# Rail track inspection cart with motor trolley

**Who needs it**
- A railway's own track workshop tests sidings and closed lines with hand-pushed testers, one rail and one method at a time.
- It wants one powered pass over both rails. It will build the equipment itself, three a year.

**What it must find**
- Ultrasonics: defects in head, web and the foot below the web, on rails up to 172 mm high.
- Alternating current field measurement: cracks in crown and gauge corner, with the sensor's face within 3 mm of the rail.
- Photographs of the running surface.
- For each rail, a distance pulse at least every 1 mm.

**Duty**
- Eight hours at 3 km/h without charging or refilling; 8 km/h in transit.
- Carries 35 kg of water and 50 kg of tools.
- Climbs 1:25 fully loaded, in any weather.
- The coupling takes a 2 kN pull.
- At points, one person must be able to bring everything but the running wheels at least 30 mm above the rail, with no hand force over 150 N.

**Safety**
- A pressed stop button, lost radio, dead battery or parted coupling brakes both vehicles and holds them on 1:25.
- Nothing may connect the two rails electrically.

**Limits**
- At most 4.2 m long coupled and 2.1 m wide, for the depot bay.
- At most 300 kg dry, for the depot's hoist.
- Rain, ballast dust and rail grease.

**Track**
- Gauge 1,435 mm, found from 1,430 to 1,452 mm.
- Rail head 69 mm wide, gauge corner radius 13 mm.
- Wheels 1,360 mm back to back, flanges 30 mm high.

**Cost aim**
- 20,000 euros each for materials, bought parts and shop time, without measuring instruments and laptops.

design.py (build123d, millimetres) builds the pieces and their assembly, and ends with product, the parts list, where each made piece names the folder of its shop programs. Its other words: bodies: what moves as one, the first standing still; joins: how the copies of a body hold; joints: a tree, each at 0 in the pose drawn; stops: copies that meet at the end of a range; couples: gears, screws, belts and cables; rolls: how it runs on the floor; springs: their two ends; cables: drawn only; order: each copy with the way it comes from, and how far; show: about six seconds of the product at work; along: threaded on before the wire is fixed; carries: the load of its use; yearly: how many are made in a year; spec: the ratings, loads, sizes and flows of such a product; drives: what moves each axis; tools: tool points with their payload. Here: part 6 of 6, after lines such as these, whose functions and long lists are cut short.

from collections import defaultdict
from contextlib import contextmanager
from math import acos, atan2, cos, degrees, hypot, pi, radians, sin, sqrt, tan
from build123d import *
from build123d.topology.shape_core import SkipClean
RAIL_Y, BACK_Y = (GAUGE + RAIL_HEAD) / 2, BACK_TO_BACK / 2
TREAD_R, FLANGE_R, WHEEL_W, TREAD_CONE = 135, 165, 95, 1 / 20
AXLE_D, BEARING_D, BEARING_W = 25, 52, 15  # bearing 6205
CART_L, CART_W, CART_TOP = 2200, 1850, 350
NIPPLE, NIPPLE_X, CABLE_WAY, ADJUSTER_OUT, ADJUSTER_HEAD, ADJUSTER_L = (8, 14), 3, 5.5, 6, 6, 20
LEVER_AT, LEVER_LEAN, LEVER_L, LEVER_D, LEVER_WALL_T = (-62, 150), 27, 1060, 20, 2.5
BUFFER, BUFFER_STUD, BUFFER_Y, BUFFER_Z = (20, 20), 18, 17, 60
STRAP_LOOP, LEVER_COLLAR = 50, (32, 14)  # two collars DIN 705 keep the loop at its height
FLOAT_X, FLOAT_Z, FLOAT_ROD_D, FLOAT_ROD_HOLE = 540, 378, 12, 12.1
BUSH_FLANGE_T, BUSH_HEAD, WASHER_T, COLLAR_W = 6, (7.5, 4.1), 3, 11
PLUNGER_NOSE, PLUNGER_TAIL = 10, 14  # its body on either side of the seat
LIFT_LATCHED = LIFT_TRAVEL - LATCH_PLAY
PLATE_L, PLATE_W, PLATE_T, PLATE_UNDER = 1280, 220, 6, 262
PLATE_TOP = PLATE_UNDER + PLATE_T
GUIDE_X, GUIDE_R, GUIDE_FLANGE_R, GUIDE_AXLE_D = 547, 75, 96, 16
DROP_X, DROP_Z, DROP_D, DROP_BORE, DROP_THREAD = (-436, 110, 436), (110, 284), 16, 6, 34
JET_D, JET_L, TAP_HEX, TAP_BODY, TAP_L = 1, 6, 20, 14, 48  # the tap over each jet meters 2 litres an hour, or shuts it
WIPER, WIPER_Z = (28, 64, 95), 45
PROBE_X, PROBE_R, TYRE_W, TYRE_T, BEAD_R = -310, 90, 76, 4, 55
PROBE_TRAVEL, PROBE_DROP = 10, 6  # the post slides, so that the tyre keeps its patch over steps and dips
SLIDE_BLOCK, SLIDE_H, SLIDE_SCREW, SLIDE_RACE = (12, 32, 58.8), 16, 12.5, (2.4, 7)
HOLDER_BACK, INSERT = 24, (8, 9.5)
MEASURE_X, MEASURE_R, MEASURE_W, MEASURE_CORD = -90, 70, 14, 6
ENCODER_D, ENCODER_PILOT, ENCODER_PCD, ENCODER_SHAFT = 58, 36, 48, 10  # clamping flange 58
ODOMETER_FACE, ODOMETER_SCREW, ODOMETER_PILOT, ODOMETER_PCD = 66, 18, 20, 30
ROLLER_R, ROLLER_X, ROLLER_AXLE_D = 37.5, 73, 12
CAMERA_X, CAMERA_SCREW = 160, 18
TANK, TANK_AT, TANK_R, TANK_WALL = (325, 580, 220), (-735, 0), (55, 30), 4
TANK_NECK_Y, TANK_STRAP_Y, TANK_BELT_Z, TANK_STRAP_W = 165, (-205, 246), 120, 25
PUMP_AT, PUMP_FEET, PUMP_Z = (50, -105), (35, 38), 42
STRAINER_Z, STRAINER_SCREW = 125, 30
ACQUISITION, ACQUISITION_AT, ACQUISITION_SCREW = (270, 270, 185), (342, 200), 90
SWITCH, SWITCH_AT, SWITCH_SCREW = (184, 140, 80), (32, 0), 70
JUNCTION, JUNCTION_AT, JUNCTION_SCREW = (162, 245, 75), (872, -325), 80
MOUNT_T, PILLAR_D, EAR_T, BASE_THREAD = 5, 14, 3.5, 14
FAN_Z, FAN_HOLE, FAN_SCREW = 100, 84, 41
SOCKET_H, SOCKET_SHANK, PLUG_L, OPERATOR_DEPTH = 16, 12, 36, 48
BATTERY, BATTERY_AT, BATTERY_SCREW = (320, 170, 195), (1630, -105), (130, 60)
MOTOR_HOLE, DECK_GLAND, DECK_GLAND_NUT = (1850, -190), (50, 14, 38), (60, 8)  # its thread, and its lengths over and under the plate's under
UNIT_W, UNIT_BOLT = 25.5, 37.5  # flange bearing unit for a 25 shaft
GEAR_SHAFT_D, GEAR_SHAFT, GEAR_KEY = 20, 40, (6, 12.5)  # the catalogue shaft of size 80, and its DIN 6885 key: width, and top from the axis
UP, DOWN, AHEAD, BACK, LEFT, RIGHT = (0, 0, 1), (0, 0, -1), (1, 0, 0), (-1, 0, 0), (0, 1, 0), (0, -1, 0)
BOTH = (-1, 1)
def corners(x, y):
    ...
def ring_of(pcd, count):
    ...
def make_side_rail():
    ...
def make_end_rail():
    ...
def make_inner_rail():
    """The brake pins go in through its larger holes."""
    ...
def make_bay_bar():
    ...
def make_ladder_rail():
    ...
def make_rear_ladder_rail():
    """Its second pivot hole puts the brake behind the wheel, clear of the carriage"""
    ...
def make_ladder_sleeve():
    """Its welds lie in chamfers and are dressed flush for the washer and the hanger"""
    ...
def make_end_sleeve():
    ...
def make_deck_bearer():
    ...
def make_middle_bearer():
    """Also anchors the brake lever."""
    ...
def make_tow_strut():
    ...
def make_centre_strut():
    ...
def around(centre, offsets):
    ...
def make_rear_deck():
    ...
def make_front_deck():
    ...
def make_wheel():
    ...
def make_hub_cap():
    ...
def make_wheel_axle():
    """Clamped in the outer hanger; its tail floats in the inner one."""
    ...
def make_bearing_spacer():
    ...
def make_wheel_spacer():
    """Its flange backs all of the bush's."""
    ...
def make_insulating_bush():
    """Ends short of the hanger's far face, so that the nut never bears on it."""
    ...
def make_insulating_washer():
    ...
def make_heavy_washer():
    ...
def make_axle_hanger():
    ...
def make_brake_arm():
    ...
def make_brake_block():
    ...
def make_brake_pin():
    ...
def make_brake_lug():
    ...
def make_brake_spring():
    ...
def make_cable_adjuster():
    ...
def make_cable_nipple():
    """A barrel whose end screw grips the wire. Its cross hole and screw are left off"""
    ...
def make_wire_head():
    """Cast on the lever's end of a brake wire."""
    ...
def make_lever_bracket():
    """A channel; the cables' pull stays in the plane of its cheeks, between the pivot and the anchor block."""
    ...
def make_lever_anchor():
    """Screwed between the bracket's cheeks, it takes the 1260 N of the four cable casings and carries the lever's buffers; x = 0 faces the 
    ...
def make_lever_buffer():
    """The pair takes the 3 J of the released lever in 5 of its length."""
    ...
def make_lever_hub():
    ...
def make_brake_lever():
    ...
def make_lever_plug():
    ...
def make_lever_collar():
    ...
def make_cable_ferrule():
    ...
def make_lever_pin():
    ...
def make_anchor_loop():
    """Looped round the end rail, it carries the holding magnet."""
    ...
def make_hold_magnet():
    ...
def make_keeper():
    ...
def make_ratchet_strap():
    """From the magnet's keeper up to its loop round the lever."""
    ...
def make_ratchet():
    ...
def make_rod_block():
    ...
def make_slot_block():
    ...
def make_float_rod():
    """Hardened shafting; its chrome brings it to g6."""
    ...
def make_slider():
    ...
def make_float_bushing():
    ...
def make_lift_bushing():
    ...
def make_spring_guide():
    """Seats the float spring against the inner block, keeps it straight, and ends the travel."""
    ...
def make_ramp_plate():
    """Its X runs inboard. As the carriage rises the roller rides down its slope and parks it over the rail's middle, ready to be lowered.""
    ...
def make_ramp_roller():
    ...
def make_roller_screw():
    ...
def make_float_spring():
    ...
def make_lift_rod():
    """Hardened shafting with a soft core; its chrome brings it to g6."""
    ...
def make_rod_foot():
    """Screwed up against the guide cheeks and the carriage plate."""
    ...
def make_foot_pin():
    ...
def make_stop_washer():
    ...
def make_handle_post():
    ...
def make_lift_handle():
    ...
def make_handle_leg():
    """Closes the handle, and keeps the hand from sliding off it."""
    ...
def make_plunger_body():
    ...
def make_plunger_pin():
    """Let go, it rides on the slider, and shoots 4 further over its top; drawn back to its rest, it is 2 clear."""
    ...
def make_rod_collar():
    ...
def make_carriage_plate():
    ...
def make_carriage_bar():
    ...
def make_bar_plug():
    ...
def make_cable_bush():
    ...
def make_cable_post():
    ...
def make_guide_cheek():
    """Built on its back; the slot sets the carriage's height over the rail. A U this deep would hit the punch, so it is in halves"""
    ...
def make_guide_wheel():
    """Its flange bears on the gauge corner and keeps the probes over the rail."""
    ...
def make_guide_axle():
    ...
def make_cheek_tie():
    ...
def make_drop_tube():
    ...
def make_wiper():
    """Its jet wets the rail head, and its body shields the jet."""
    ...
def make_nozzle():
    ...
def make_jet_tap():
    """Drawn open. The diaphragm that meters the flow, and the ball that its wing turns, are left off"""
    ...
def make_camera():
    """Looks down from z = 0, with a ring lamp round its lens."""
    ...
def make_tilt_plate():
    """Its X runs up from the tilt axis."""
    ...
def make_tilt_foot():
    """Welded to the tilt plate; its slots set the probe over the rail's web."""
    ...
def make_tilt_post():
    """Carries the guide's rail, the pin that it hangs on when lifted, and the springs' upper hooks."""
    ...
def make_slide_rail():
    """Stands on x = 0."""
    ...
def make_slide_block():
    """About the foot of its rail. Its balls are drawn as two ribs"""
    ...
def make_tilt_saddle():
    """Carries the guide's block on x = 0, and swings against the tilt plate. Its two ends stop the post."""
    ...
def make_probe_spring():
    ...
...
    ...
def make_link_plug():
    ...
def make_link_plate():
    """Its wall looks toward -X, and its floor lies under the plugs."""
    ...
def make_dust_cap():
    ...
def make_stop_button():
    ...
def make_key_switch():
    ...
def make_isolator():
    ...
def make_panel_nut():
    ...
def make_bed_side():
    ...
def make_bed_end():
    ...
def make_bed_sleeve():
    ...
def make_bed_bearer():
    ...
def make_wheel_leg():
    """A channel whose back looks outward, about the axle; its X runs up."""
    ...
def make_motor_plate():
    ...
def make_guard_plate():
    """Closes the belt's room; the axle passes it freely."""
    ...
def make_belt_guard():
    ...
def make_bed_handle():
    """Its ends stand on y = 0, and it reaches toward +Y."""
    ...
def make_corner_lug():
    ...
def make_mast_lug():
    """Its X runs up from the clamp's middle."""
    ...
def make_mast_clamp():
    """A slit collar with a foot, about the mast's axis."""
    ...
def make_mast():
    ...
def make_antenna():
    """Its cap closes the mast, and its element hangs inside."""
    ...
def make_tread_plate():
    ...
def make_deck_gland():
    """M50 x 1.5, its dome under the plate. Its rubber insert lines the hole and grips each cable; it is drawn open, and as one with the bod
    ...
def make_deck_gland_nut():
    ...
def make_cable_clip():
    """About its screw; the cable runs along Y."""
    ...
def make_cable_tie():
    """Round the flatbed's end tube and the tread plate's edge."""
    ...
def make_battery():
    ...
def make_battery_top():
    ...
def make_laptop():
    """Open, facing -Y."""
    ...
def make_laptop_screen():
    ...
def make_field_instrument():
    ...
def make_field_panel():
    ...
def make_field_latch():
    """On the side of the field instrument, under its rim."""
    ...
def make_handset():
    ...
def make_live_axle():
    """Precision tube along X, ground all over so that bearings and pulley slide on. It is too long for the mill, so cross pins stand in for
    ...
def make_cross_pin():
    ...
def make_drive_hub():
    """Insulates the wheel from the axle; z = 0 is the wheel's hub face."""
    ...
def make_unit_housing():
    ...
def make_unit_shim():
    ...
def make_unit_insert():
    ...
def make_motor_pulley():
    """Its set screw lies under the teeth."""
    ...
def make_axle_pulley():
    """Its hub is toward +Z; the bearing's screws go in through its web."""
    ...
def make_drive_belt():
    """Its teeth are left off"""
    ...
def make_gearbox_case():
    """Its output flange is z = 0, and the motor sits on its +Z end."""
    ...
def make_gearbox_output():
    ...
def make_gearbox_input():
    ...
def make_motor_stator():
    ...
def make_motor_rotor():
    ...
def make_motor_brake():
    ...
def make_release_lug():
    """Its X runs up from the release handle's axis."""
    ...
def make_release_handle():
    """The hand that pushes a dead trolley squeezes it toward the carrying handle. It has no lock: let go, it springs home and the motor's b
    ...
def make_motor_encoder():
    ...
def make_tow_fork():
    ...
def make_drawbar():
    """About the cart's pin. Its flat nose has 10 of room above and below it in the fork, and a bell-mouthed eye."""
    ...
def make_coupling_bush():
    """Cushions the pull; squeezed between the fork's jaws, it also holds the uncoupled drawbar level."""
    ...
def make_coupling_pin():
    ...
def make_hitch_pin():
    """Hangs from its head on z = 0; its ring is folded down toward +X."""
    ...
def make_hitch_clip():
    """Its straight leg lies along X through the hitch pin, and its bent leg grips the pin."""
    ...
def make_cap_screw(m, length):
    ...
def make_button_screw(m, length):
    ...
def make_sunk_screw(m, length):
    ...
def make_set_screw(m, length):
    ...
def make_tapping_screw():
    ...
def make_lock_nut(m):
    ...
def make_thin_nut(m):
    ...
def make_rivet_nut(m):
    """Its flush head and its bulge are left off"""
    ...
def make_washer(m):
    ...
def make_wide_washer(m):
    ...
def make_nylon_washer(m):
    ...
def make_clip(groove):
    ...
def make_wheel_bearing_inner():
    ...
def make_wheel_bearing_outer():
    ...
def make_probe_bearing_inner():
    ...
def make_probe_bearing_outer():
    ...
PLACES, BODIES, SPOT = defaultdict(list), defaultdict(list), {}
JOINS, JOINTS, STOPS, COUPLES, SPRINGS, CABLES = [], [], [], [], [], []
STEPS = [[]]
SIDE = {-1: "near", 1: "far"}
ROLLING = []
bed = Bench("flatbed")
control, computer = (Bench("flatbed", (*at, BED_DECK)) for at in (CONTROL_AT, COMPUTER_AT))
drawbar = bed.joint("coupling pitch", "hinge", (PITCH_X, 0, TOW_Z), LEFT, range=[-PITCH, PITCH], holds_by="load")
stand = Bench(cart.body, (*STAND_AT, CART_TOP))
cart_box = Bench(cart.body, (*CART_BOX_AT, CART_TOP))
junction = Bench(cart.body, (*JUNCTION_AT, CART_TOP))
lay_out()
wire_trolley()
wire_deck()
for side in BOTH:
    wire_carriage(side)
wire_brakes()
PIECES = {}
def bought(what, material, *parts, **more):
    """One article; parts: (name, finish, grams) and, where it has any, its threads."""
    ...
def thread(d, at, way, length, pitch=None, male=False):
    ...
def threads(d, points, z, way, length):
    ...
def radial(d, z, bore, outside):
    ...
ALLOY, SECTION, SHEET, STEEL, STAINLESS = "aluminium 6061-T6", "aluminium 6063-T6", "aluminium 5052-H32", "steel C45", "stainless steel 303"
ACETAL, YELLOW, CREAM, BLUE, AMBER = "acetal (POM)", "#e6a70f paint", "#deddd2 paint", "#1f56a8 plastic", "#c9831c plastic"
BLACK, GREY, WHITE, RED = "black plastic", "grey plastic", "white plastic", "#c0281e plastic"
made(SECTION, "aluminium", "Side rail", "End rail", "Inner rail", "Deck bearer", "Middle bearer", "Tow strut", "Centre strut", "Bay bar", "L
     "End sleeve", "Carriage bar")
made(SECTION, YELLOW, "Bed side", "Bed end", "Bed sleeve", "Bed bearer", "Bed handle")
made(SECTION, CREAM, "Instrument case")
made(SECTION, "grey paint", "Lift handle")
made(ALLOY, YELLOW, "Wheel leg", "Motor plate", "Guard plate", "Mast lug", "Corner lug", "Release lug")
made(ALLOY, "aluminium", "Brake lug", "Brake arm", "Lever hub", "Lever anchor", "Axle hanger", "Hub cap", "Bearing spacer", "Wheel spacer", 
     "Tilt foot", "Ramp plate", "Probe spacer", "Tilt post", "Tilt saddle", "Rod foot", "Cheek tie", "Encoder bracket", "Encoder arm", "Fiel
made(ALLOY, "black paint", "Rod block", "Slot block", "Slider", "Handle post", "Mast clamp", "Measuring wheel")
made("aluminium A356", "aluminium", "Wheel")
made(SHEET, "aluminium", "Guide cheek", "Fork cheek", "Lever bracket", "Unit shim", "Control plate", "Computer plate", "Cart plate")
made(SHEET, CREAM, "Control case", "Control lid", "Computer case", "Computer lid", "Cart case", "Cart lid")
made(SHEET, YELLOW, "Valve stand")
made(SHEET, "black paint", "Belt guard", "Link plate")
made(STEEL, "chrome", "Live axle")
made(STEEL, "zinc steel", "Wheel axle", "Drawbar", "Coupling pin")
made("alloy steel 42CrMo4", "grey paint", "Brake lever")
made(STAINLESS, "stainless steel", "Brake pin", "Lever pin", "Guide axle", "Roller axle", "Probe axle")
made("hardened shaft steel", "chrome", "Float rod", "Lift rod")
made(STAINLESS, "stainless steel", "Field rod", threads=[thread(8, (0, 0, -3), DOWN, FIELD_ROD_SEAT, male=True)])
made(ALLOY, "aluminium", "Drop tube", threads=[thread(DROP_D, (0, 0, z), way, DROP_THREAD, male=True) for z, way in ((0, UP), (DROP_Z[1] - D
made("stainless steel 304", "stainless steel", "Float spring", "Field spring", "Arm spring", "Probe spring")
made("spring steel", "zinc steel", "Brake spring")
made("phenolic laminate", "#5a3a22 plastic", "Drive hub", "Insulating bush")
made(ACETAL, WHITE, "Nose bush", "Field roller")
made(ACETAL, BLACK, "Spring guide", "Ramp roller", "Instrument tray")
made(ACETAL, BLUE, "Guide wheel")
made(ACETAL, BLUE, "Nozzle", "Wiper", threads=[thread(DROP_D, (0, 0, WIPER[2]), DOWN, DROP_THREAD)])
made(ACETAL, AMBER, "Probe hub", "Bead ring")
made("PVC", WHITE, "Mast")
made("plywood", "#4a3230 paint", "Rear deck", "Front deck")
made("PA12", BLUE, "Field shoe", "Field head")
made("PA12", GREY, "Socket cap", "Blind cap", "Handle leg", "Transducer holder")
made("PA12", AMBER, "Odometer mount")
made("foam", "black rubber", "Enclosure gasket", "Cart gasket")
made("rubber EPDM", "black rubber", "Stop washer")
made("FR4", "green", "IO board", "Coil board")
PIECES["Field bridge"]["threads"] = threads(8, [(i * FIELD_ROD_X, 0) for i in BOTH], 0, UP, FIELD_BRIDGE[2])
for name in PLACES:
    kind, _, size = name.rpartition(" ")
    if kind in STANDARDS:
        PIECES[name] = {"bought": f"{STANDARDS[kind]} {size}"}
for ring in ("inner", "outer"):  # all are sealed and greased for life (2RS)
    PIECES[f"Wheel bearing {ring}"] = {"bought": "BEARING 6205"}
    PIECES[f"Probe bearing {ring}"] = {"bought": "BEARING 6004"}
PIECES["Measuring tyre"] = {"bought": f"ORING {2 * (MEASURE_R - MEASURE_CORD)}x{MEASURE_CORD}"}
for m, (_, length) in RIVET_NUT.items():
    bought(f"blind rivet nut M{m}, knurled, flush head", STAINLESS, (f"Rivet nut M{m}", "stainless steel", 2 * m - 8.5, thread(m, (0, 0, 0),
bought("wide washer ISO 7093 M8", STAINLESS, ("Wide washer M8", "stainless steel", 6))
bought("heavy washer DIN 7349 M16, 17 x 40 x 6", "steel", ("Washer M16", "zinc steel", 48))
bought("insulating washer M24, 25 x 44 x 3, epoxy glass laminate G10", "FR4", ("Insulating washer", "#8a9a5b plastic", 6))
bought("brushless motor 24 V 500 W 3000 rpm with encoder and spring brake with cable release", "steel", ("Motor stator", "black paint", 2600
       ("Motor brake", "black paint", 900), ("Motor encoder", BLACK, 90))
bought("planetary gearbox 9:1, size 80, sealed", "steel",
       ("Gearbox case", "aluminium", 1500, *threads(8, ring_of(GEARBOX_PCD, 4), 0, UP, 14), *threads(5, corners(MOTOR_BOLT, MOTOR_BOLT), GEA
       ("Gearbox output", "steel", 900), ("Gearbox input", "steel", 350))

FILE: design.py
bought("pulley HTD 22-8M-20, bore 20 with keyway", ALLOY, ("Motor pulley", "aluminium", 160, radial(6, 0, GEAR_SHAFT_D, GEAR_SHAFT_D + 26)))
bought("pulley HTD 44-8M-20, bore 25, drilled", ALLOY, ("Axle pulley", "aluminium", 715))
bought("toothed belt HTD 640-8M-20, endless, high-power rubber on aramid cords", "rubber CR", ("Drive belt", "black rubber", 85))
bought("flange bearing unit, bore 25, tapped M8, sealed", "steel", ("Unit housing", "zinc", 170, *threads(8, [(i * UNIT_BOLT, 0) for i in BOTH], 0, UP, 13)),
       ("Unit insert", "steel", 140, radial(6, 21, AXLE_D, 38)))
bought("polyurethane tube 25 x 16, 90 Shore A, cut to length", "TPU", ("Coupling bush", RED, 11))
bought("hitch pin 16 x 50 with a folding ring", STEEL, ("Hitch pin", "zinc steel", 145))
bought("R-clip 3 mm for pins of 10 to 16, on a lanyard", "spring steel", ("Hitch clip", "zinc steel", 7), flexible=True)
bought("spring pin ISO 8752 8x45", "stainless spring steel 301", ("Cross pin", "stainless steel", 10))
bought("spring-return T-handle M12x1.5 for a pull cable, non-locking", STAINLESS, ("Release handle", RED, 60, thread(12, (0, 0, 0), DOWN, 12, 1.5, True)))

# Brake and carriage fittings
bought("woven brake lining 50 x 30 x 12", "phenolic laminate", ("Brake block", "#6b5a48 plastic", 25))
bought("cable adjuster M8", "steel", ("Cable adjuster", "zinc steel", 9, thread(8, (0, 0, 0), DOWN, ADJUSTER_L, male=True)))
bought("screw nipple 8 x 14 for brake wire", STAINLESS, ("Cable nipple", "stainless steel", 4))
bought("head of a brake wire, sold cast on it", "zinc", ("Wire head", "zinc", 4))
bought("end ferrule for a 5 mm brake cable", "PA6", ("Cable ferrule", BLACK, 1))
bought("rubber buffer 20 x 20, 55 Shore A, with M6 stud", "rubber NR", ("Lever buffer", "black rubber", 15, thread(6, (0, 0, 0), DOWN, BUFFER_STUD, male=True)))
bought("shaft collar DIN 705 20 x 32 x 14", STAINLESS, ("Lever collar", "stainless steel", 52, radial(6, LEVER_COLLAR[1] / 2, LEVER_D, LEVER_COLLAR[0])))
bought("ribbed plug for tube 20 x 2.5", "TPE", ("Lever plug", BLACK, 2))
bought("ribbed plug for tube 30 x 20 x 2", "TPE", ("Bar plug", BLACK, 3))
bought("knurled blanking plug for a 10 mm hole", ALLOY, ("Bore plug", "aluminium", 2))
bought("cable bush for a 16 mm hole", "rubber EPDM", ("Cable bush", BLACK, 1))
bought("ratchet strap 45 mm with a magnet keeper", "fabric", ("Ratchet strap", "#1c4fa0 plastic", 200), flexible=True)
bought("ratchet strap 45 mm with a magnet keeper", "steel", ("Ratchet", "zinc steel", 280), ("Keeper", "zinc steel", 70))
bought("holding magnet 24 V 3 W, 250 N, IP65, on a looped webbing strap", "steel", ("Hold magnet", "black paint", 200))
bought("holding magnet 24 V 3 W, 250 N, IP65, on a looped webbing strap", "fabric", ("Anchor loop", "#1c4fa0 plastic", 20), flexible=True)
bought("indexing plunger M12x1.5, pin 6, stroke 6, with rest position", STAINLESS, ("Plunger body", "stainless steel", 20, thread(12, (0, 0, 0), DOWN, PLUNGER_NOSE, 1.5, True)), ("Plunger pin", BLACK, 18))
bought("shaft collar 12 x 28 x 11", STAINLESS, ("Rod collar", "stainless steel", 40, radial(6, COLLAR_W / 2, FLOAT_ROD_D, 28)))
bought("shoulder screw ISO 7379 10 M8, shoulder 8.5 long", STAINLESS, ("Shoulder screw", "stainless steel", 20, thread(8, (0, 0, 0), DOWN, 13, male=True)))
bought("shoulder screw ISO 7379 10 x 40 M8", STAINLESS, ("Roller screw", "stainless steel", 40, thread(8, (0, 0, 0), DOWN, 13, male=True)))
bought("linear ball bushing LMHP12UU, stainless, sealed", "stainless steel 420", ("Float bushing", "stainless steel", 70))
bought("linear ball bushing LMK16UU, stainless, sealed", "stainless steel 420", ("Lift bushing", "stainless steel", 105))
bought("miniature linear guide MGN15H, rail 100, stainless, with wipers", "stainless steel 420", ("Slide rail", "stainless steel", 106),
       ("Slide block", "stainless steel", 92, *[thread(3, (SLIDE_H, y, z), BACK, 4) for y, z in corners(SLIDE_SCREW, SLIDE_SCREW)]))
bought("spring pin ISO 8752 6x30", "stainless spring steel 301", ("Foot pin", "stainless steel", 4))
bought("spring pin ISO 8752 4x50", "stainless spring steel 301", ("Holder pin", "stainless steel", 3))
bought("star knob DIN 6336 M8x22", "steel", ("Clamp knob", BLACK, 35, thread(8, (0, 0, 0), DOWN, 22, male=True)))
bought("spring anchor post M5", STAINLESS, ("Spring post", "stainless steel", 6, thread(5, (0, 0, 0), DOWN, 7, male=True)))
bought("insulating pillar 10 x 58, M6 stud", "PA6", ("Cable post", BLACK, 8, thread(6, (0, 0, 0), DOWN, PLATE_T, male=True)))
bought("heat-set insert M6, knurled", "brass C360", ("Threaded insert", "brass", 2, thread(6, (0, 0, 0), DOWN, INSERT[1])))
bought("polyurethane potting resin", "TPU", ("Lead potting", BLACK, 0.3))
bought("polyurethane potting resin, 0.1 l", "TPU", ("Shoe potting", BLACK, 100))
bought("rotary shaft seal 25x35x7", "rubber NBR", ("Lip seal", "black rubber", 7))
bought("wheel probe tyre 180 x 76, polyurethane", "TPU", ("Probe tyre", AMBER, 370))

# Sensors and instruments
bought("immersion transducer 2.5 MHz, 14 mm", STAINLESS, ("Transducer", "stainless steel", 16))
bought("inducer coil 50 kHz on a ferrite yoke", "copper", ("Inducer", "copper", 95))
bought("incremental encoder 58 mm, clamping flange, shaft 10 x 20, 24 V 1 W, 1000 pulses, IP67", ALLOY, ("Encoder", "aluminium", 230, *threads(4, ring_of(ENCODER_PCD, 3), 0, UP, 10)), ("Encoder shaft", "stainless steel", 35))
bought("incremental encoder 38 mm, 24 V 1 W, 1000 pulses, IP67", ALLOY, ("Odometer", "aluminium", 90, *threads(3, ring_of(ODOMETER_PCD, 3), 0, UP, 10)), ("Odometer shaft", "stainless steel", 8))
bought("encoder measuring wheel 90 mm, polyurethane tread", "TPU", ("Odometer wheel", AMBER, 70, radial(4, 13.5, 6, 18)))
bought("camera with ring lamp, PoE 6 W, IP67", ALLOY, ("Camera", "black paint", 260, *threads(6, [(0, i * CAMERA_SCREW) for i in BOTH], 0, DOWN, 12)))
bought("ultrasonic pulser-receiver card, 3 channels, 12 V 8 W", "FR4", ("Pulser card", "green", 380))
bought("rugged data acquisition unit, 24 V 25 W", ALLOY, ("Acquisition unit", "black paint", 5200, *threads(6, corners(ACQUISITION_SCREW, ACQUISITION_SCREW), 0, UP, BASE_THREAD)),
       ("Acquisition lid", "grey paint", 500), ("Corner bumper", "#e2641e plastic", 110))
bought("PoE network switch, 24 V 18 W, IP67", ALLOY, ("Network switch", CREAM, 1300, *threads(6, [(i * SWITCH_SCREW, 0) for i in BOTH], 0, UP, BASE_THREAD)))
bought("field measurement instrument, 24 V 15 W", "PC-ABS", ("Field instrument", "#e6a70f plastic", 3000), ("Field panel", BLACK, 300), ("Field latch", BLACK, 4))
bought("rugged laptop, 24 V 45 W", "PC-ABS", ("Laptop", "#2b2d31 plastic", 3300), ("Laptop screen", "#b9c0c6 plastic", 300))
bought("safety radio handset with stop button, in its pouch", "ABS", ("Handset", BLACK, 1200))
bought("dipole antenna 433 MHz", "ABS", ("Antenna", WHITE, 110))

# Water
bought("water tank 35 l with inserts", "HDPE",
       ("Tank", WHITE, 2900, thread(130, (0, TANK_NECK_Y, TANK_TOP + 28), DOWN, 24, 4, True), thread(20, TANK_DRAIN, LEFT, 14, 1.5), *threads(5, around(PUMP_AT, corners(*PUMP_FEET)), TANK_TOP, DOWN, 12)))
bought("vented tank cap", "HDPE", ("Tank cap", BLACK, 260, thread(130, (0, 0, 0), UP, 24, 4)))
bought("drain plug M20x1.5", "PP", ("Drain plug", BLACK, 15, thread(20, (0, 0, 0), DOWN, 14, 1.5, True)))
bought("diaphragm pump 24 V 30 W with pressure switch, hose tails and clips", "steel", ("Pump motor", "black paint", 1100), ("Pump head", GREY, 250), ("Pump switch", RED, 50))
bought("bladder accumulator 0.75 l, 8 bar, charged to 1.8 bar, with bracket, hose tail and clip", "PA6-GF30", ("Accumulator", BLACK, 360))
bought("line strainer with three outlets, hose tails and clips", "brass CW617N", ("Strainer", "brass", 650, *[thread(5, (i * STRAINER_SCREW, 0, 0), LEFT, 12) for i in BOTH]))
bought("solenoid water valve 24 V 5 W with three outlets and hose clips", "PA6-GF30", ("Water valve", BLACK, 170))
bought("flow regulator 2 l/h, 1 to 4 bar, with shut-off tap, M16 female, hose tail 8 mm and clip", "acetal (POM)", ("Jet tap", BLACK, 20, thread(DROP_D, (0, 0, 0), UP, TAP_HEX - 2)))
bought("webbing strap 25 mm with cam buckle", "fabric", ("Tank strap", BLACK, 55), flexible=True)
bought("webbing strap 30 mm with cam buckle, 1.8 m", "fabric", ("Tank belt", BLACK, 80), flexible=True)
bought("webbing strap 30 mm with cam buckle, 0.6 m", "fabric", ("Case strap", BLACK, 28), flexible=True)

# Supply and control
bought("LiFePO4 battery 25.6 V 60 Ah with protection, thermistor and terminal boots", "ABS", ("Battery", GREY, 13000, *threads(6, corners(*BATTERY_SCREW), 0, UP, BASE_THREAD)), ("Battery top", "#33363a plastic", 900))
bought("lithium pack 24 V 5 Ah with protection, thermistor, switch and hook-and-loop pads", "PVC", ("Instrument battery", BLUE, 1100))
bought("brushless motor controller 24 V 60 A with brake output", ALLOY, ("Motor controller", "aluminium", 850))
bought("contactor 24 V 80 A", "PA6-GF30", ("Contactor", BLACK, 330))
bought("fuse holder with a 60 A and a 20 A fuse", "PA6-GF30", ("Fuse holder", BLACK, 60))
bought("fused terminal block, ten multi-pole positions, 24 A", "PA6", ("Terminal rail", GREY, 120))
bought("safety relay 24 V 2 W, two channels, three contacts", "PC", ("Safety relay", "#e6c20f plastic", 210))
bought("fanless embedded computer 12 V 25 W with RS-485 and three network ports", ALLOY, ("Computer", "black paint", 1500))
bought("safety radio receiver and modem 12 V 3 W, two stop contacts that open on stop or on loss of signal", ALLOY, ("Radio modem", "aluminium", 180))
bought("isolated converter 24 V to 12 V 60 W", ALLOY, ("Converter", "aluminium", 280))
bought("DC backup module 24 V 10 A with pack charger and back-feed blocking", "PC", ("Backup module", GREY, 140))
bought("fan 92 mm 24 V 2 W", "PBT-GF30", ("Fan", BLACK, 95, *threads(4, corners(FAN_SCREW, FAN_SCREW), 0, UP, 25)))
bought("inlet filter for a 92 mm fan", "ABS", ("Fan filter", BLACK, 60))
bought("outlet filter for a 92 mm fan", "ABS", ("Outlet filter", BLACK, 60, *threads(4, corners(FAN_SCREW, FAN_SCREW), 0, UP, 9)))
NECK_22, NECK_16 = thread(22, (0, 0, 0), DOWN, 14, 1, True), thread(16, (0, 0, 0), DOWN, 8, 1.5, True)
bought("emergency stop button 22 mm, two opening contacts", "PA6", ("Stop button", RED, 55, NECK_22))
bought("key switch 22 mm", "PA6", ("Key switch", "chrome", 60, NECK_22))
bought("battery isolator 22 mm, 100 A", "PA6", ("Isolator", RED, 90, NECK_22))
bought("panel nut M22x1", "PA6", ("Panel nut", BLACK, 3, thread(22, (0, 0, 0), UP, 6, 1)))
bought("cable gland M16x1.5, 5 to 10 mm", "PA6", ("Gland", BLACK, 7, NECK_16))
bought("lock nut M16x1.5", "PA6", ("Gland nut", BLACK, 2, thread(16, (0, 0, 0), UP, 5, 1.5)))
bought("cable gland M25x1.5, 11 to 17 mm", "PA6", ("Motor gland", BLACK, 17, thread(25, (0, 0, 0), DOWN, 8, 1.5, True)))
bought("lock nut M25x1.5", "PA6", ("Motor gland nut", BLACK, 4, thread(25, (0, 0, 0), UP, 6, 1.5)))
bought("keyed break-away connector M16, IP67, to 25 A", "PA6", ("Link socket", BLACK, 12, thread(16, (0, 0, 0), DOWN, SOCKET_SHANK, 1.5, True)), ("Link plug", BLACK, 18))
bought("keyed panel socket M16, IP67", "PA6", ("Socket", BLACK, 12, thread(16, (0, 0, 0), DOWN, SOCKET_SHANK, 1.5, True), thread(14, (0, 0, 6), UP, 10, 1)))
bought("keyed cable plug M16, IP67", "PA6", ("Plug", BLACK, 22, thread(14, (0, 0, 0), DOWN, 10, 1, True)))
bought("self-adhesive blanking cover 54 x 44", "ABS", ("Port cover", GREY, 7))
bought("dust cap on a lead", "PA6", ("Dust cap", BLACK, 10))
bought("split cable gland M50x1.5 with a clamping rubber insert for 16, 6, 5 and 5 mm", "PA6", ("Deck gland", BLACK, 85, thread(DECK_GLAND[0], (0, 0, 0), UP, DECK_GLAND[1], 1.5, True)))
bought("lock nut M50x1.5", "PA6", ("Deck gland nut", BLACK, 11, thread(DECK_GLAND[0], (0, 0, 0), UP, DECK_GLAND_NUT[1], 1.5)))
bought("rubber-lined P-clip for a 5 mm cable", "stainless steel 304", ("Cable clip", "black rubber", 4))
bought("cable tie 5 x 250", "PA6", ("Cable tie", BLACK, 2), flexible=True)
bought("board spacer 6 x 3.2 x 6", "PA6", ("Board spacer", WHITE, 0.2))
bought("die-cast junction box with terminal rail", "aluminium A380",
       ("Junction box", "grey paint", 1250, *threads(6, [(0, i * JUNCTION_SCREW) for i in BOTH], 0, UP, BASE_THREAD), *threads(5, corners(*JUNCTION_CORNER), JUNCTION[2], DOWN, 14),
        *[thread(16, (x, i * JUNCTION[1] / 2, JUNCTION_GLAND_Z), (0, -i, 0), 3, 1.5) for i in BOTH for x in JUNCTION_GLANDS[i]]))
bought("lid of the die-cast junction box", "aluminium A380", ("Junction lid", "grey paint", 520))
bought("aluminium tread plate 3 mm", SHEET, ("Tread plate", "aluminium", 16600))


def copies(name, piece):
    return [place * piece for place in PLACES[name]]


if __name__ == "__main__":
    assembly = Compound(children=[
        *copies("Bed side", make_bed_side()),  # Bed side
        *copies("Bed end", make_bed_end()),  # Bed end
        *copies("Bed bearer", make_bed_bearer()),  # Bed bearer
        *copies("Wheel leg", make_wheel_leg()),  # Wheel leg
        *copies("Bed handle", make_bed_handle()),  # Bed handle
        *copies("Motor plate", make_motor_plate()),  # Motor plate
        *copies("Guard plate", make_guard_plate()),  # Guard plate
        *copies("Mast lug", make_mast_lug()),  # Mast lug
        *copies("Corner lug", make_corner_lug()),  # Corner lug
        *copies("Release lug", make_release_lug()),  # Release lug
        *copies("Bed sleeve", make_bed_sleeve()),  # Bed sleeve
        *copies("Tow fork", make_tow_fork()),  # Tow fork
        *copies("Tread plate", make_tread_plate()),  # Tread plate
        *copies("Deck gland", make_deck_gland()),  # Deck gland
        *copies("Deck gland nut", make_deck_gland_nut()),  # Deck gland nut
        *copies("Cable clip", make_cable_clip()),  # Cable clip
        *copies("Cable tie", make_cable_tie()),  # Cable tie
        *copies("Control case", make_control_case()),  # Control case
        *copies("Control plate", make_control_plate()),  # Control plate
        *copies("Motor controller", make_motor_controller()),  # Motor controller
        *copies("Contactor", make_contactor()),  # Contactor
        *copies("Fuse holder", make_fuse_holder()),  # Fuse holder
        *copies("Safety relay", make_safety_relay()),  # Safety relay
        *copies("Terminal rail", make_terminal_rail()),  # Terminal rail
        *copies("Board spacer", make_board_spacer()),  # Board spacer
        *copies("IO board", make_io_board()),  # IO board
        *copies("Fan", make_fan()),  # Fan
        *copies("Fan filter", make_fan_filter()),  # Fan filter
        *copies("Outlet filter", make_outlet_filter()),  # Outlet filter
        *copies("Socket", make_socket()),  # Socket
        *copies("Gland nut", make_gland_nut()),  # Gland nut
        *copies("Gland", make_gland()),  # Gland
        *copies("Motor gland", make_motor_gland()),  # Motor gland
        *copies("Motor gland nut", make_motor_gland_nut()),  # Motor gland nut
        *copies("Isolator", make_isolator()),  # Isolator
        *copies("Panel nut", make_panel_nut()),  # Panel nut
        *copies("Enclosure pillar", make_enclosure_pillar()),  # Enclosure pillar
        *copies("Control lid", make_control_lid()),  # Control lid
        *copies("Enclosure gasket", make_enclosure_gasket()),  # Enclosure gasket
        *copies("Stop button", make_stop_button()),  # Stop button
        *copies("Key switch", make_key_switch()),  # Key switch
        *copies("Computer case", make_computer_case()),  # Computer case
        *copies("Port cover", make_port_cover()),  # Port cover
        *copies("Computer plate", make_computer_plate()),  # Computer plate
        *copies("Computer", make_computer()),  # Computer
        *copies("Radio modem", make_radio_modem()),  # Radio modem
        *copies("Converter", make_converter()),  # Converter
        *copies("Computer lid", make_computer_lid()),  # Computer lid
        *copies("Plug", make_plug()),  # Plug
        *copies("Dust cap", make_dust_cap()),  # Dust cap
        *copies("Battery", make_battery()),  # Battery
        *copies("Battery top", make_battery_top()),  # Battery top
        *copies("Laptop", make_laptop()),  # Laptop
        *copies("Laptop screen", make_laptop_screen()),  # Laptop screen
        *copies("Field instrument", make_field_instrument()),  # Field instrument
        *copies("Field panel", make_field_panel()),  # Field panel
        *copies("Field latch", make_field_latch()),  # Field latch
        *copies("Handset", make_handset()),  # Handset
        *copies("Mast clamp", make_mast_clamp()),  # Mast clamp
        *copies("Mast", make_mast()),  # Mast
        *copies("Antenna", make_antenna()),  # Antenna
        *copies("Live axle", make_live_axle()),  # Live axle
        *copies("Unit housing", make_unit_housing()),  # Unit housing
        *copies("Unit insert", make_unit_insert()),  # Unit insert
        *copies("Unit shim", make_unit_shim()),  # Unit shim
        *copies("Axle pulley", make_axle_pulley()),  # Axle pulley
        *copies("Cross pin", make_cross_pin()),  # Cross pin
        *copies("Wheel", make_wheel()),  # Wheel
        *copies("Drive hub", make_drive_hub()),  # Drive hub
        *copies("Gearbox case", make_gearbox_case()),  # Gearbox case
        *copies("Gearbox output", make_gearbox_output()),  # Gearbox output
        *copies("Gearbox input", make_gearbox_input()),  # Gearbox input
        *copies("Motor stator", make_motor_stator()),  # Motor stator
        *copies("Motor rotor", make_motor_rotor()),  # Motor rotor
        *copies("Motor brake", make_motor_brake()),  # Motor brake
        *copies("Motor encoder", make_motor_encoder()),  # Motor encoder
        *copies("Motor pulley", make_motor_pulley()),  # Motor pulley
        *copies("Drive belt", make_drive_belt()),  # Drive belt
        *copies("Belt guard", make_belt_guard()),  # Belt guard
        *copies("Release handle", make_release_handle()),  # Release handle
        *copies("Drawbar", make_drawbar()),  # Drawbar
        *copies("Coupling bush", make_coupling_bush()),  # Coupling bush
        *copies("Coupling pin", make_coupling_pin()),  # Coupling pin
        *copies("Hitch pin", make_hitch_pin()),  # Hitch pin
        *copies("Hitch clip", make_hitch_clip()),  # Hitch clip
        *copies("Side rail", make_side_rail()),  # Side rail
        *copies("End rail", make_end_rail()),  # End rail
        *copies("Inner rail", make_inner_rail()),  # Inner rail
        *copies("Deck bearer", make_deck_bearer()),  # Deck bearer
        *copies("Middle bearer", make_middle_bearer()),  # Middle bearer
        *copies("Tow strut", make_tow_strut()),  # Tow strut
        *copies("Centre strut", make_centre_strut()),  # Centre strut
        *copies("Bay bar", make_bay_bar()),  # Bay bar
        *copies("Ladder rail", make_ladder_rail()),  # Ladder rail
        *copies("Rear ladder rail", make_rear_ladder_rail()),  # Rear ladder rail
        *copies("Ladder sleeve", make_ladder_sleeve()),  # Ladder sleeve
        *copies("End sleeve", make_end_sleeve()),  # End sleeve
        *copies("Brake lug", make_brake_lug()),  # Brake lug
        *copies("Brake arm", make_brake_arm()),  # Brake arm
        *copies("Brake block", make_brake_block()),  # Brake block
        *copies("Brake spring", make_brake_spring()),  # Brake spring
        *copies("Brake pin", make_brake_pin()),  # Brake pin
        *copies("Cable nipple", make_cable_nipple()),  # Cable nipple
        *copies("Cable adjuster", make_cable_adjuster()),  # Cable adjuster
        *copies("Wheel bearing outer", make_wheel_bearing_outer()),  # Wheel bearing outer
        *copies("Wheel bearing inner", make_wheel_bearing_inner()),  # Wheel bearing inner
        *copies("Wheel axle", make_wheel_axle()),  # Wheel axle
        *copies("Bearing spacer", make_bearing_spacer()),  # Bearing spacer
        *copies("Hub cap", make_hub_cap()),  # Hub cap
        *copies("Wheel spacer", make_wheel_spacer()),  # Wheel spacer
        *copies("Axle hanger", make_axle_hanger()),  # Axle hanger
        *copies("Insulating bush", make_insulating_bush()),  # Insulating bush
        *copies("Insulating washer", make_insulating_washer()),  # Insulating washer
        *copies("Odometer mount", make_odometer_mount()),  # Odometer mount
        *copies("Odometer", make_odometer()),  # Odometer
        *copies("Odometer shaft", make_odometer_shaft()),  # Odometer shaft
        *copies("Odometer wheel", make_odometer_wheel()),  # Odometer wheel
        *copies("Rear deck", make_rear_deck()),  # Rear deck
        *copies("Front deck", make_front_deck()),  # Front deck
        *copies("Lever bracket", make_lever_bracket()),  # Lever bracket
        *copies("Lever anchor", make_lever_anchor()),  # Lever anchor
        *copies("Lever buffer", make_lever_buffer()),  # Lever buffer
        *copies("Cable ferrule", make_cable_ferrule()),  # Cable ferrule
        *copies("Lever hub", make_lever_hub()),  # Lever hub
        *copies("Brake lever", make_brake_lever()),  # Brake lever
        *copies("Lever collar", make_lever_collar()),  # Lever collar
        *copies("Lever plug", make_lever_plug()),  # Lever plug
        *copies("Wire head", make_wire_head()),  # Wire head
        *copies("Lever pin", make_lever_pin()),  # Lever pin
        *copies("Tank", make_tank()),  # Tank
        *copies("Tank cap", make_tank_cap()),  # Tank cap
        *copies("Drain plug", make_drain_plug()),  # Drain plug
        *copies("Pump motor", make_pump_motor()),  # Pump motor
        *copies("Pump head", make_pump_head()),  # Pump head
        *copies("Pump switch", make_pump_switch()),  # Pump switch
        *copies("Tank strap", make_tank_strap()),  # Tank strap
        *copies("Tank belt", make_tank_belt()),  # Tank belt
        *copies("Valve stand", make_valve_stand()),  # Valve stand
        *copies("Strainer", make_strainer()),  # Strainer
        *copies("Accumulator", make_accumulator()),  # Accumulator
        *copies("Water valve", make_water_valve()),  # Water valve
        *copies("Instrument case", make_instrument_case()),  # Instrument case
        *copies("Blind cap", make_blind_cap()),  # Blind cap
        *copies("Pulser card", make_pulser_card()),  # Pulser card
        *copies("Socket cap", make_socket_cap()),  # Socket cap
        *copies("Instrument tray", make_instrument_tray()),  # Instrument tray
        *copies("Case strap", make_case_strap()),  # Case strap
        *copies("Acquisition unit", make_acquisition_unit()),  # Acquisition unit
        *copies("Acquisition lid", make_acquisition_lid()),  # Acquisition lid
        *copies("Corner bumper", make_corner_bumper()),  # Corner bumper
        *copies("Network switch", make_network_switch()),  # Network switch
        *copies("Junction box", make_junction_box()),  # Junction box
        *copies("Junction lid", make_junction_lid()),  # Junction lid
        *copies("Cart case", make_cart_case()),  # Cart case
        *copies("Cart plate", make_cart_plate()),  # Cart plate
        *copies("Backup module", make_backup_module()),  # Backup module
        *copies("Cart pillar", make_cart_pillar()),  # Cart pillar
        *copies("Cart lid", make_cart_lid()),  # Cart lid
        *copies("Cart gasket", make_cart_gasket()),  # Cart gasket
        *copies("Link plate", make_link_plate()),  # Link plate
        *copies("Link socket", make_link_socket()),  # Link socket
        *copies("Link plug", make_link_plug()),  # Link plug
        *copies("Instrument battery", make_instrument_battery()),  # Instrument battery
        *copies("Carriage plate", make_carriage_plate()),  # Carriage plate
        *copies("Carriage bar", make_carriage_bar()),  # Carriage bar
        *copies("Tilt plate", make_tilt_plate()),  # Tilt plate
        *copies("Tilt foot", make_tilt_foot()),  # Tilt foot
        *copies("Ramp plate", make_ramp_plate()),  # Ramp plate
        *copies("Encoder bracket", make_encoder_bracket()),  # Encoder bracket
        *copies("Bar plug", make_bar_plug()),  # Bar plug
        *copies("Cable bush", make_cable_bush()),  # Cable bush
        *copies("Probe axle", make_probe_axle()),  # Probe axle
        *copies("Lead potting", make_lead_potting()),  # Lead potting
        *copies("Transducer holder", make_transducer_holder()),  # Transducer holder
        *copies("Threaded insert", make_threaded_insert()),  # Threaded insert
        *copies("Transducer", make_transducer()),  # Transducer
        *copies("Holder pin", make_holder_pin()),  # Holder pin
        *copies("Probe hub", make_probe_hub()),  # Probe hub
        *copies("Lip seal", make_lip_seal()),  # Lip seal
        *copies("Probe bearing outer", make_probe_bearing_outer()),  # Probe bearing outer
        *copies("Probe bearing inner", make_probe_bearing_inner()),  # Probe bearing inner
        *copies("Probe tyre", make_probe_tyre()),  # Probe tyre
        *copies("Bead ring", make_bead_ring()),  # Bead ring
        *copies("Probe spacer", make_probe_spacer()),  # Probe spacer
        *copies("Tilt post", make_tilt_post()),  # Tilt post
        *copies("Slide rail", make_slide_rail()),  # Slide rail
        *copies("Slide block", make_slide_block()),  # Slide block
        *copies("Tilt saddle", make_tilt_saddle()),  # Tilt saddle
        *copies("Probe spring", make_probe_spring()),  # Probe spring
        *copies("Fork cheek", make_fork_cheek()),  # Fork cheek

        *copies("Shoulder screw", make_shoulder_screw()),  # Shoulder screw
        *copies("Clamp knob", make_clamp_knob()),  # Clamp knob
        *copies("Encoder arm", make_encoder_arm()),  # Encoder arm
        *copies("Encoder", make_encoder()),  # Encoder
        *copies("Encoder shaft", make_encoder_shaft()),  # Encoder shaft
        *copies("Measuring wheel", make_measuring_wheel()),  # Measuring wheel
        *copies("Bore plug", make_bore_plug()),  # Bore plug
        *copies("Measuring tyre", make_measuring_tyre()),  # Measuring tyre
        *copies("Spring post", make_spring_post()),  # Spring post
        *copies("Arm spring", make_arm_spring()),  # Arm spring
        *copies("Field guide", make_field_guide()),  # Field guide
        *copies("Nose bush", make_nose_bush()),  # Nose bush
        *copies("Field bridge", make_field_bridge()),  # Field bridge
        *copies("Field rod", make_field_rod()),  # Field rod
        *copies("Rod collar", make_rod_collar()),  # Rod collar
        *copies("Field head", make_field_head()),  # Field head
        *copies("Field shoe", make_field_shoe()),  # Field shoe
        *copies("Coil board", make_coil_board()),  # Coil board
        *copies("Inducer", make_inducer()),  # Inducer
        *copies("Shoe potting", make_shoe_potting()),  # Shoe potting
        *copies("Field cheek", make_field_cheek()),  # Field cheek
        *copies("Field roller", make_field_roller()),  # Field roller
        *copies("Roller axle", make_roller_axle()),  # Roller axle
        *copies("Field spring", make_field_spring()),  # Field spring
        *copies("Float spring", make_float_spring()),  # Float spring
        *copies("Camera", make_camera()),  # Camera
        *copies("Cable post", make_cable_post()),  # Cable post
        *copies("Drop tube", make_drop_tube()),  # Drop tube
        *copies("Wiper", make_wiper()),  # Wiper
        *copies("Jet tap", make_jet_tap()),  # Jet tap
        *copies("Nozzle", make_nozzle()),  # Nozzle
        *copies("Guide cheek", make_guide_cheek()),  # Guide cheek
        *copies("Cheek tie", make_cheek_tie()),  # Cheek tie
        *copies("Lift rod", make_lift_rod()),  # Lift rod
        *copies("Rod foot", make_rod_foot()),  # Rod foot
        *copies("Foot pin", make_foot_pin()),  # Foot pin
        *copies("Guide wheel", make_guide_wheel()),  # Guide wheel
        *copies("Guide axle", make_guide_axle()),  # Guide axle
        *copies("Stop washer", make_stop_washer()),  # Stop washer
        *copies("Slider", make_slider()),  # Slider
        *copies("Lift bushing", make_lift_bushing()),  # Lift bushing
        *copies("Float bushing", make_float_bushing()),  # Float bushing
        *copies("Plunger body", make_plunger_body()),  # Plunger body
        *copies("Plunger pin", make_plunger_pin()),  # Plunger pin
        *copies("Float rod", make_float_rod()),  # Float rod
        *copies("Rod block", make_rod_block()),  # Rod block
        *copies("Slot block", make_slot_block()),  # Slot block
        *copies("Spring guide", make_spring_guide()),  # Spring guide
        *copies("Roller screw", make_roller_screw()),  # Roller screw
        *copies("Ramp roller", make_ramp_roller()),  # Ramp roller
        *copies("Handle post", make_handle_post()),  # Handle post
        *copies("Lift handle", make_lift_handle()),  # Lift handle
        *copies("Handle leg", make_handle_leg()),  # Handle leg
        *copies("Anchor loop", make_anchor_loop()),  # Anchor loop
        *copies("Hold magnet", make_hold_magnet()),  # Hold magnet
        *copies("Keeper", make_keeper()),  # Keeper
        *copies("Ratchet", make_ratchet()),  # Ratchet
        *copies("Ratchet strap", make_ratchet_strap()),  # Ratchet strap
        *copies("Button screw M4x10", make_button_screw(4, 10)),  # Button screw M4x10
        *copies("Button screw M4x16", make_button_screw(4, 16)),  # Button screw M4x16
        *copies("Button screw M4x25", make_button_screw(4, 25)),  # Button screw M4x25
        *copies("Button screw M5x12", make_button_screw(5, 12)),  # Button screw M5x12
        *copies("Button screw M5x16", make_button_screw(5, 16)),  # Button screw M5x16
        *copies("Button screw M5x20", make_button_screw(5, 20)),  # Button screw M5x20
        *copies("Button screw M6x12", make_button_screw(6, 12)),  # Button screw M6x12
        *copies("Button screw M6x16", make_button_screw(6, 16)),  # Button screw M6x16
        *copies("Button screw M6x20", make_button_screw(6, 20)),  # Button screw M6x20
        *copies("Button screw M6x25", make_button_screw(6, 25)),  # Button screw M6x25
        *copies("Button screw M6x30", make_button_screw(6, 30)),  # Button screw M6x30
        *copies("Button screw M8x20", make_button_screw(8, 20)),  # Button screw M8x20
        *copies("Button screw M8x25", make_button_screw(8, 25)),  # Button screw M8x25
        *copies("Button screw M8x80", make_button_screw(8, 80)),  # Button screw M8x80
        *copies("Cap screw M3x12", make_cap_screw(3, 12)),  # Cap screw M3x12
        *copies("Cap screw M4x8", make_cap_screw(4, 8)),  # Cap screw M4x8
        *copies("Cap screw M4x12", make_cap_screw(4, 12)),  # Cap screw M4x12
        *copies("Cap screw M4x35", make_cap_screw(4, 35)),  # Cap screw M4x35
        *copies("Cap screw M5x20", make_cap_screw(5, 20)),  # Cap screw M5x20
        *copies("Cap screw M6x20", make_cap_screw(6, 20)),  # Cap screw M6x20
        *copies("Cap screw M6x25", make_cap_screw(6, 25)),  # Cap screw M6x25
        *copies("Cap screw M6x35", make_cap_screw(6, 35)),  # Cap screw M6x35
        *copies("Cap screw M6x45", make_cap_screw(6, 45)),  # Cap screw M6x45
        *copies("Cap screw M6x50", make_cap_screw(6, 50)),  # Cap screw M6x50
        *copies("Cap screw M8x20", make_cap_screw(8, 20)),  # Cap screw M8x20
        *copies("Cap screw M8x50", make_cap_screw(8, 50)),  # Cap screw M8x50
        *copies("Cap screw M8x60", make_cap_screw(8, 60)),  # Cap screw M8x60
        *copies("Clip 8", make_clip(8)),  # Clip 8
        *copies("Clip 12", make_clip(12)),  # Clip 12
        *copies("Lock nut M6", make_lock_nut(6)),  # Lock nut M6
        *copies("Lock nut M8", make_lock_nut(8)),  # Lock nut M8
        *copies("Lock nut M16", make_lock_nut(16)),  # Lock nut M16
        *copies("Nylon washer M6", make_nylon_washer(6)),  # Nylon washer M6
        *copies("Rivet nut M5", make_rivet_nut(5)),  # Rivet nut M5
        *copies("Rivet nut M6", make_rivet_nut(6)),  # Rivet nut M6
        *copies("Set screw M4x6", make_set_screw(4, 6)),  # Set screw M4x6
        *copies("Set screw M5x8", make_set_screw(5, 8)),  # Set screw M5x8
        *copies("Set screw M6x6", make_set_screw(6, 6)),  # Set screw M6x6
        *copies("Set screw M6x8", make_set_screw(6, 8)),  # Set screw M6x8
        *copies("Set screw M6x10", make_set_screw(6, 10)),  # Set screw M6x10
        *copies("Sunk screw M5x16", make_sunk_screw(5, 16)),  # Sunk screw M5x16
        *copies("Sunk screw M6x25", make_sunk_screw(6, 25)),  # Sunk screw M6x25
        *copies("Sunk screw M8x20", make_sunk_screw(8, 20)),  # Sunk screw M8x20
        *copies("Sunk screw M8x25", make_sunk_screw(8, 25)),  # Sunk screw M8x25
        *copies("Tapping screw 4.2x13", make_tapping_screw()),  # Tapping screw 4.2x13
        *copies("Thin nut M8", make_thin_nut(8)),  # Thin nut M8
        *copies("Thin nut M12", make_thin_nut(12)),  # Thin nut M12
        *copies("Thin nut M16", make_thin_nut(16)),  # Thin nut M16
        *copies("Washer M5", make_washer(5)),  # Washer M5
        *copies("Washer M6", make_washer(6)),  # Washer M6
        *copies("Washer M8", make_washer(8)),  # Washer M8
        *copies("Washer M12", make_washer(12)),  # Washer M12
        *copies("Washer M16", make_heavy_washer()),  # Washer M16
        *copies("Wide washer M8", make_wide_washer(8)),  # Wide washer M8
    ])


def scan(turn):
    radii = {"wheel probe": PROBE_R, "measuring wheel": MEASURE_R, "rear roller": ROLLER_R, "front roller": ROLLER_R, "rear guide wheel": GUIDE_R, "front guide wheel": GUIDE_R}
    return {f"{side} {wheel}": round(turn * TREAD_R / r) for side in SIDE.values() for wheel, r in radii.items()}


def both_sides(joint, value):
    return {f"{side} {joint}": value for side in SIDE.values()}


product = {
    "name": "Rail track inspection cart with motor trolley",
    "yearly": 3,
    "pieces": PIECES,
    "bodies": dict(BODIES),
    "joins": JOINS,
    "joints": JOINTS,
    "stops": STOPS,
    "couples": COUPLES,
    "springs": SPRINGS,
    # Supply rails:
    #   Traction, 25.6 V 60 A: battery, isolator, 60 A fuse, contactor, controller; 8 mm cables, 10 mm2
    #   Auxiliary, 25.6 V 20 A, 29.2 V on charge: the 20 A fuse feeds the terminal rail, and from it the IO board, the safety relay, the three sockets
    #     (laptop, charger, field instrument), the computer case and, through a break-away plug, the cart's junction box
    #   Cart, 24 V 10 A: that feed ends at the backup module, which charges the blue pack, changes over to it when uncoupled, and lets nothing flow back, so the isolator
    #     makes the trolley dead. Its output feeds the cart's terminal rail and, by a second pair in the same cable, the junction box's acquisition unit and switch
    #   12 V 5 A: one converter for computer and modem (their fan runs on its 24 V side), one in the cart's box for the pulser cards
    #   5 V 0.5 A: the regulator on each IO board, good to 72 V
    # Motor, 24 A rated and 56 A at peak: controller, 16 mm cable, 3 x 10 mm2, through the deck; its brake: controller, a contact of the safety relay, 5 mm cable; its encoder: controller, 6 mm cable
    # Go, speed and direction: handset, radio, computer, then RS-485 in one 6 mm cable between the cases to the IO board and the motor controller
    # Stop chain: stop button, key switch, coupling loop, the radio's two stop contacts (the other 6 mm cable between the cases, no software in their way) and the watchdog
    #   are in series to the safety relay, each on a terminal of its own. It drops the contactor, the motor's brake and the holding magnet, which lets the cart's four brakes close
    # Watchdog: two volt-free contacts of a relay on the IO board, one for each channel, closed only while the computer's heartbeat comes in over RS-485
    # The motor brake's hand release has no lock: the trolley is braked whenever nobody holds it
    # Control case fan: output 1 of the trolley's IO board; pump and the two valves: outputs 1 to 3 of the cart's IO board
    # Odometer and the two measuring wheels: its inputs 1 to 3; the counts go on to the acquisition unit, which triggers the shots and passes them to the field instrument
    # Transducers: pulser cards, through the probes' hollow axles; field probes: field instrument, blue cables; cameras: network switch, PoE
    # Acquisition unit, cameras and field instrument: by network to the computer. All five cables between the vehicles part at the link plate, by hand or in a breakaway
    "cables": CABLES,
    "order": STEPS[0],
    "rolls": {"along": AHEAD, "wheels": ROLLING, "driven_by": "drive axle"},
    # 1.6 N m at 3000 rpm through 9:1 and 2:1, less a tenth for losses
    "drives": [{"joint": "drive axle", "by": ["Motor stator-1", "Motor rotor-1"], "rated": 26, "peak": 60, "speed": 1000, "brake": True}],
    "tools": [{"on": "Tank-1", "at": (*TANK_AT, CART_TOP + TANK[2] / 2), "payload_kg": 35}],  # a tank of water
    "carries": [{"on": ["Tank-1"], "newtons": 350}, {"on": ["Tread plate-1"], "newtons": 500}],
    "show": [{"move": {**both_sides("lift", LIFT_LATCHED), **both_sides("tilt", 4), **both_sides("probe slide", -PROBE_DROP), "drive axle": 180}, "seconds": 1.2},
             {"move": {**both_sides("lift", 0), **both_sides("tilt", 0), **both_sides("probe slide", 0)}, "seconds": 0.8},
             {"move": {"drive axle": 540, **scan(360), **both_sides("float", 10), **both_sides("field probe", 8), **both_sides("encoder arm", 5),
                       **both_sides("probe slide", 5), "hitch.turn": 3}, "seconds": 2, "steady": True},
             {"move": {"drive axle": 900, **scan(720), **both_sides("float", 0), **both_sides("field probe", 0), **both_sides("encoder arm", 0),
                       **both_sides("probe slide", 0), "hitch.turn": 0}, "seconds": 2, "steady": True}],
    # At 3 km/h drive and instruments take about 180 W of the battery's 1540 Wh, with the laptops on their own cells
    # Only the tap ahead of each wheel probe stands open: 2 x 2 litres an hour, 32 litres in 8 hours. The others serve for running backward and for washing a dirty rail
    "spec": {"grams": 240000, "volts": 24, "run_hours": 8,
             "loads": [{"on": "Drawbar-1", "newtons": 2000, "way": BACK}],
             "flows": [{"of": "water", "bar": 2, "in": (x, y, PLATE_TOP + TAP_L - 8), "out": (x, y, WIPER_Z + 2), "bore": JET_D} for x in DROP_X for y in (-RAIL_Y, RAIL_Y)]},
}
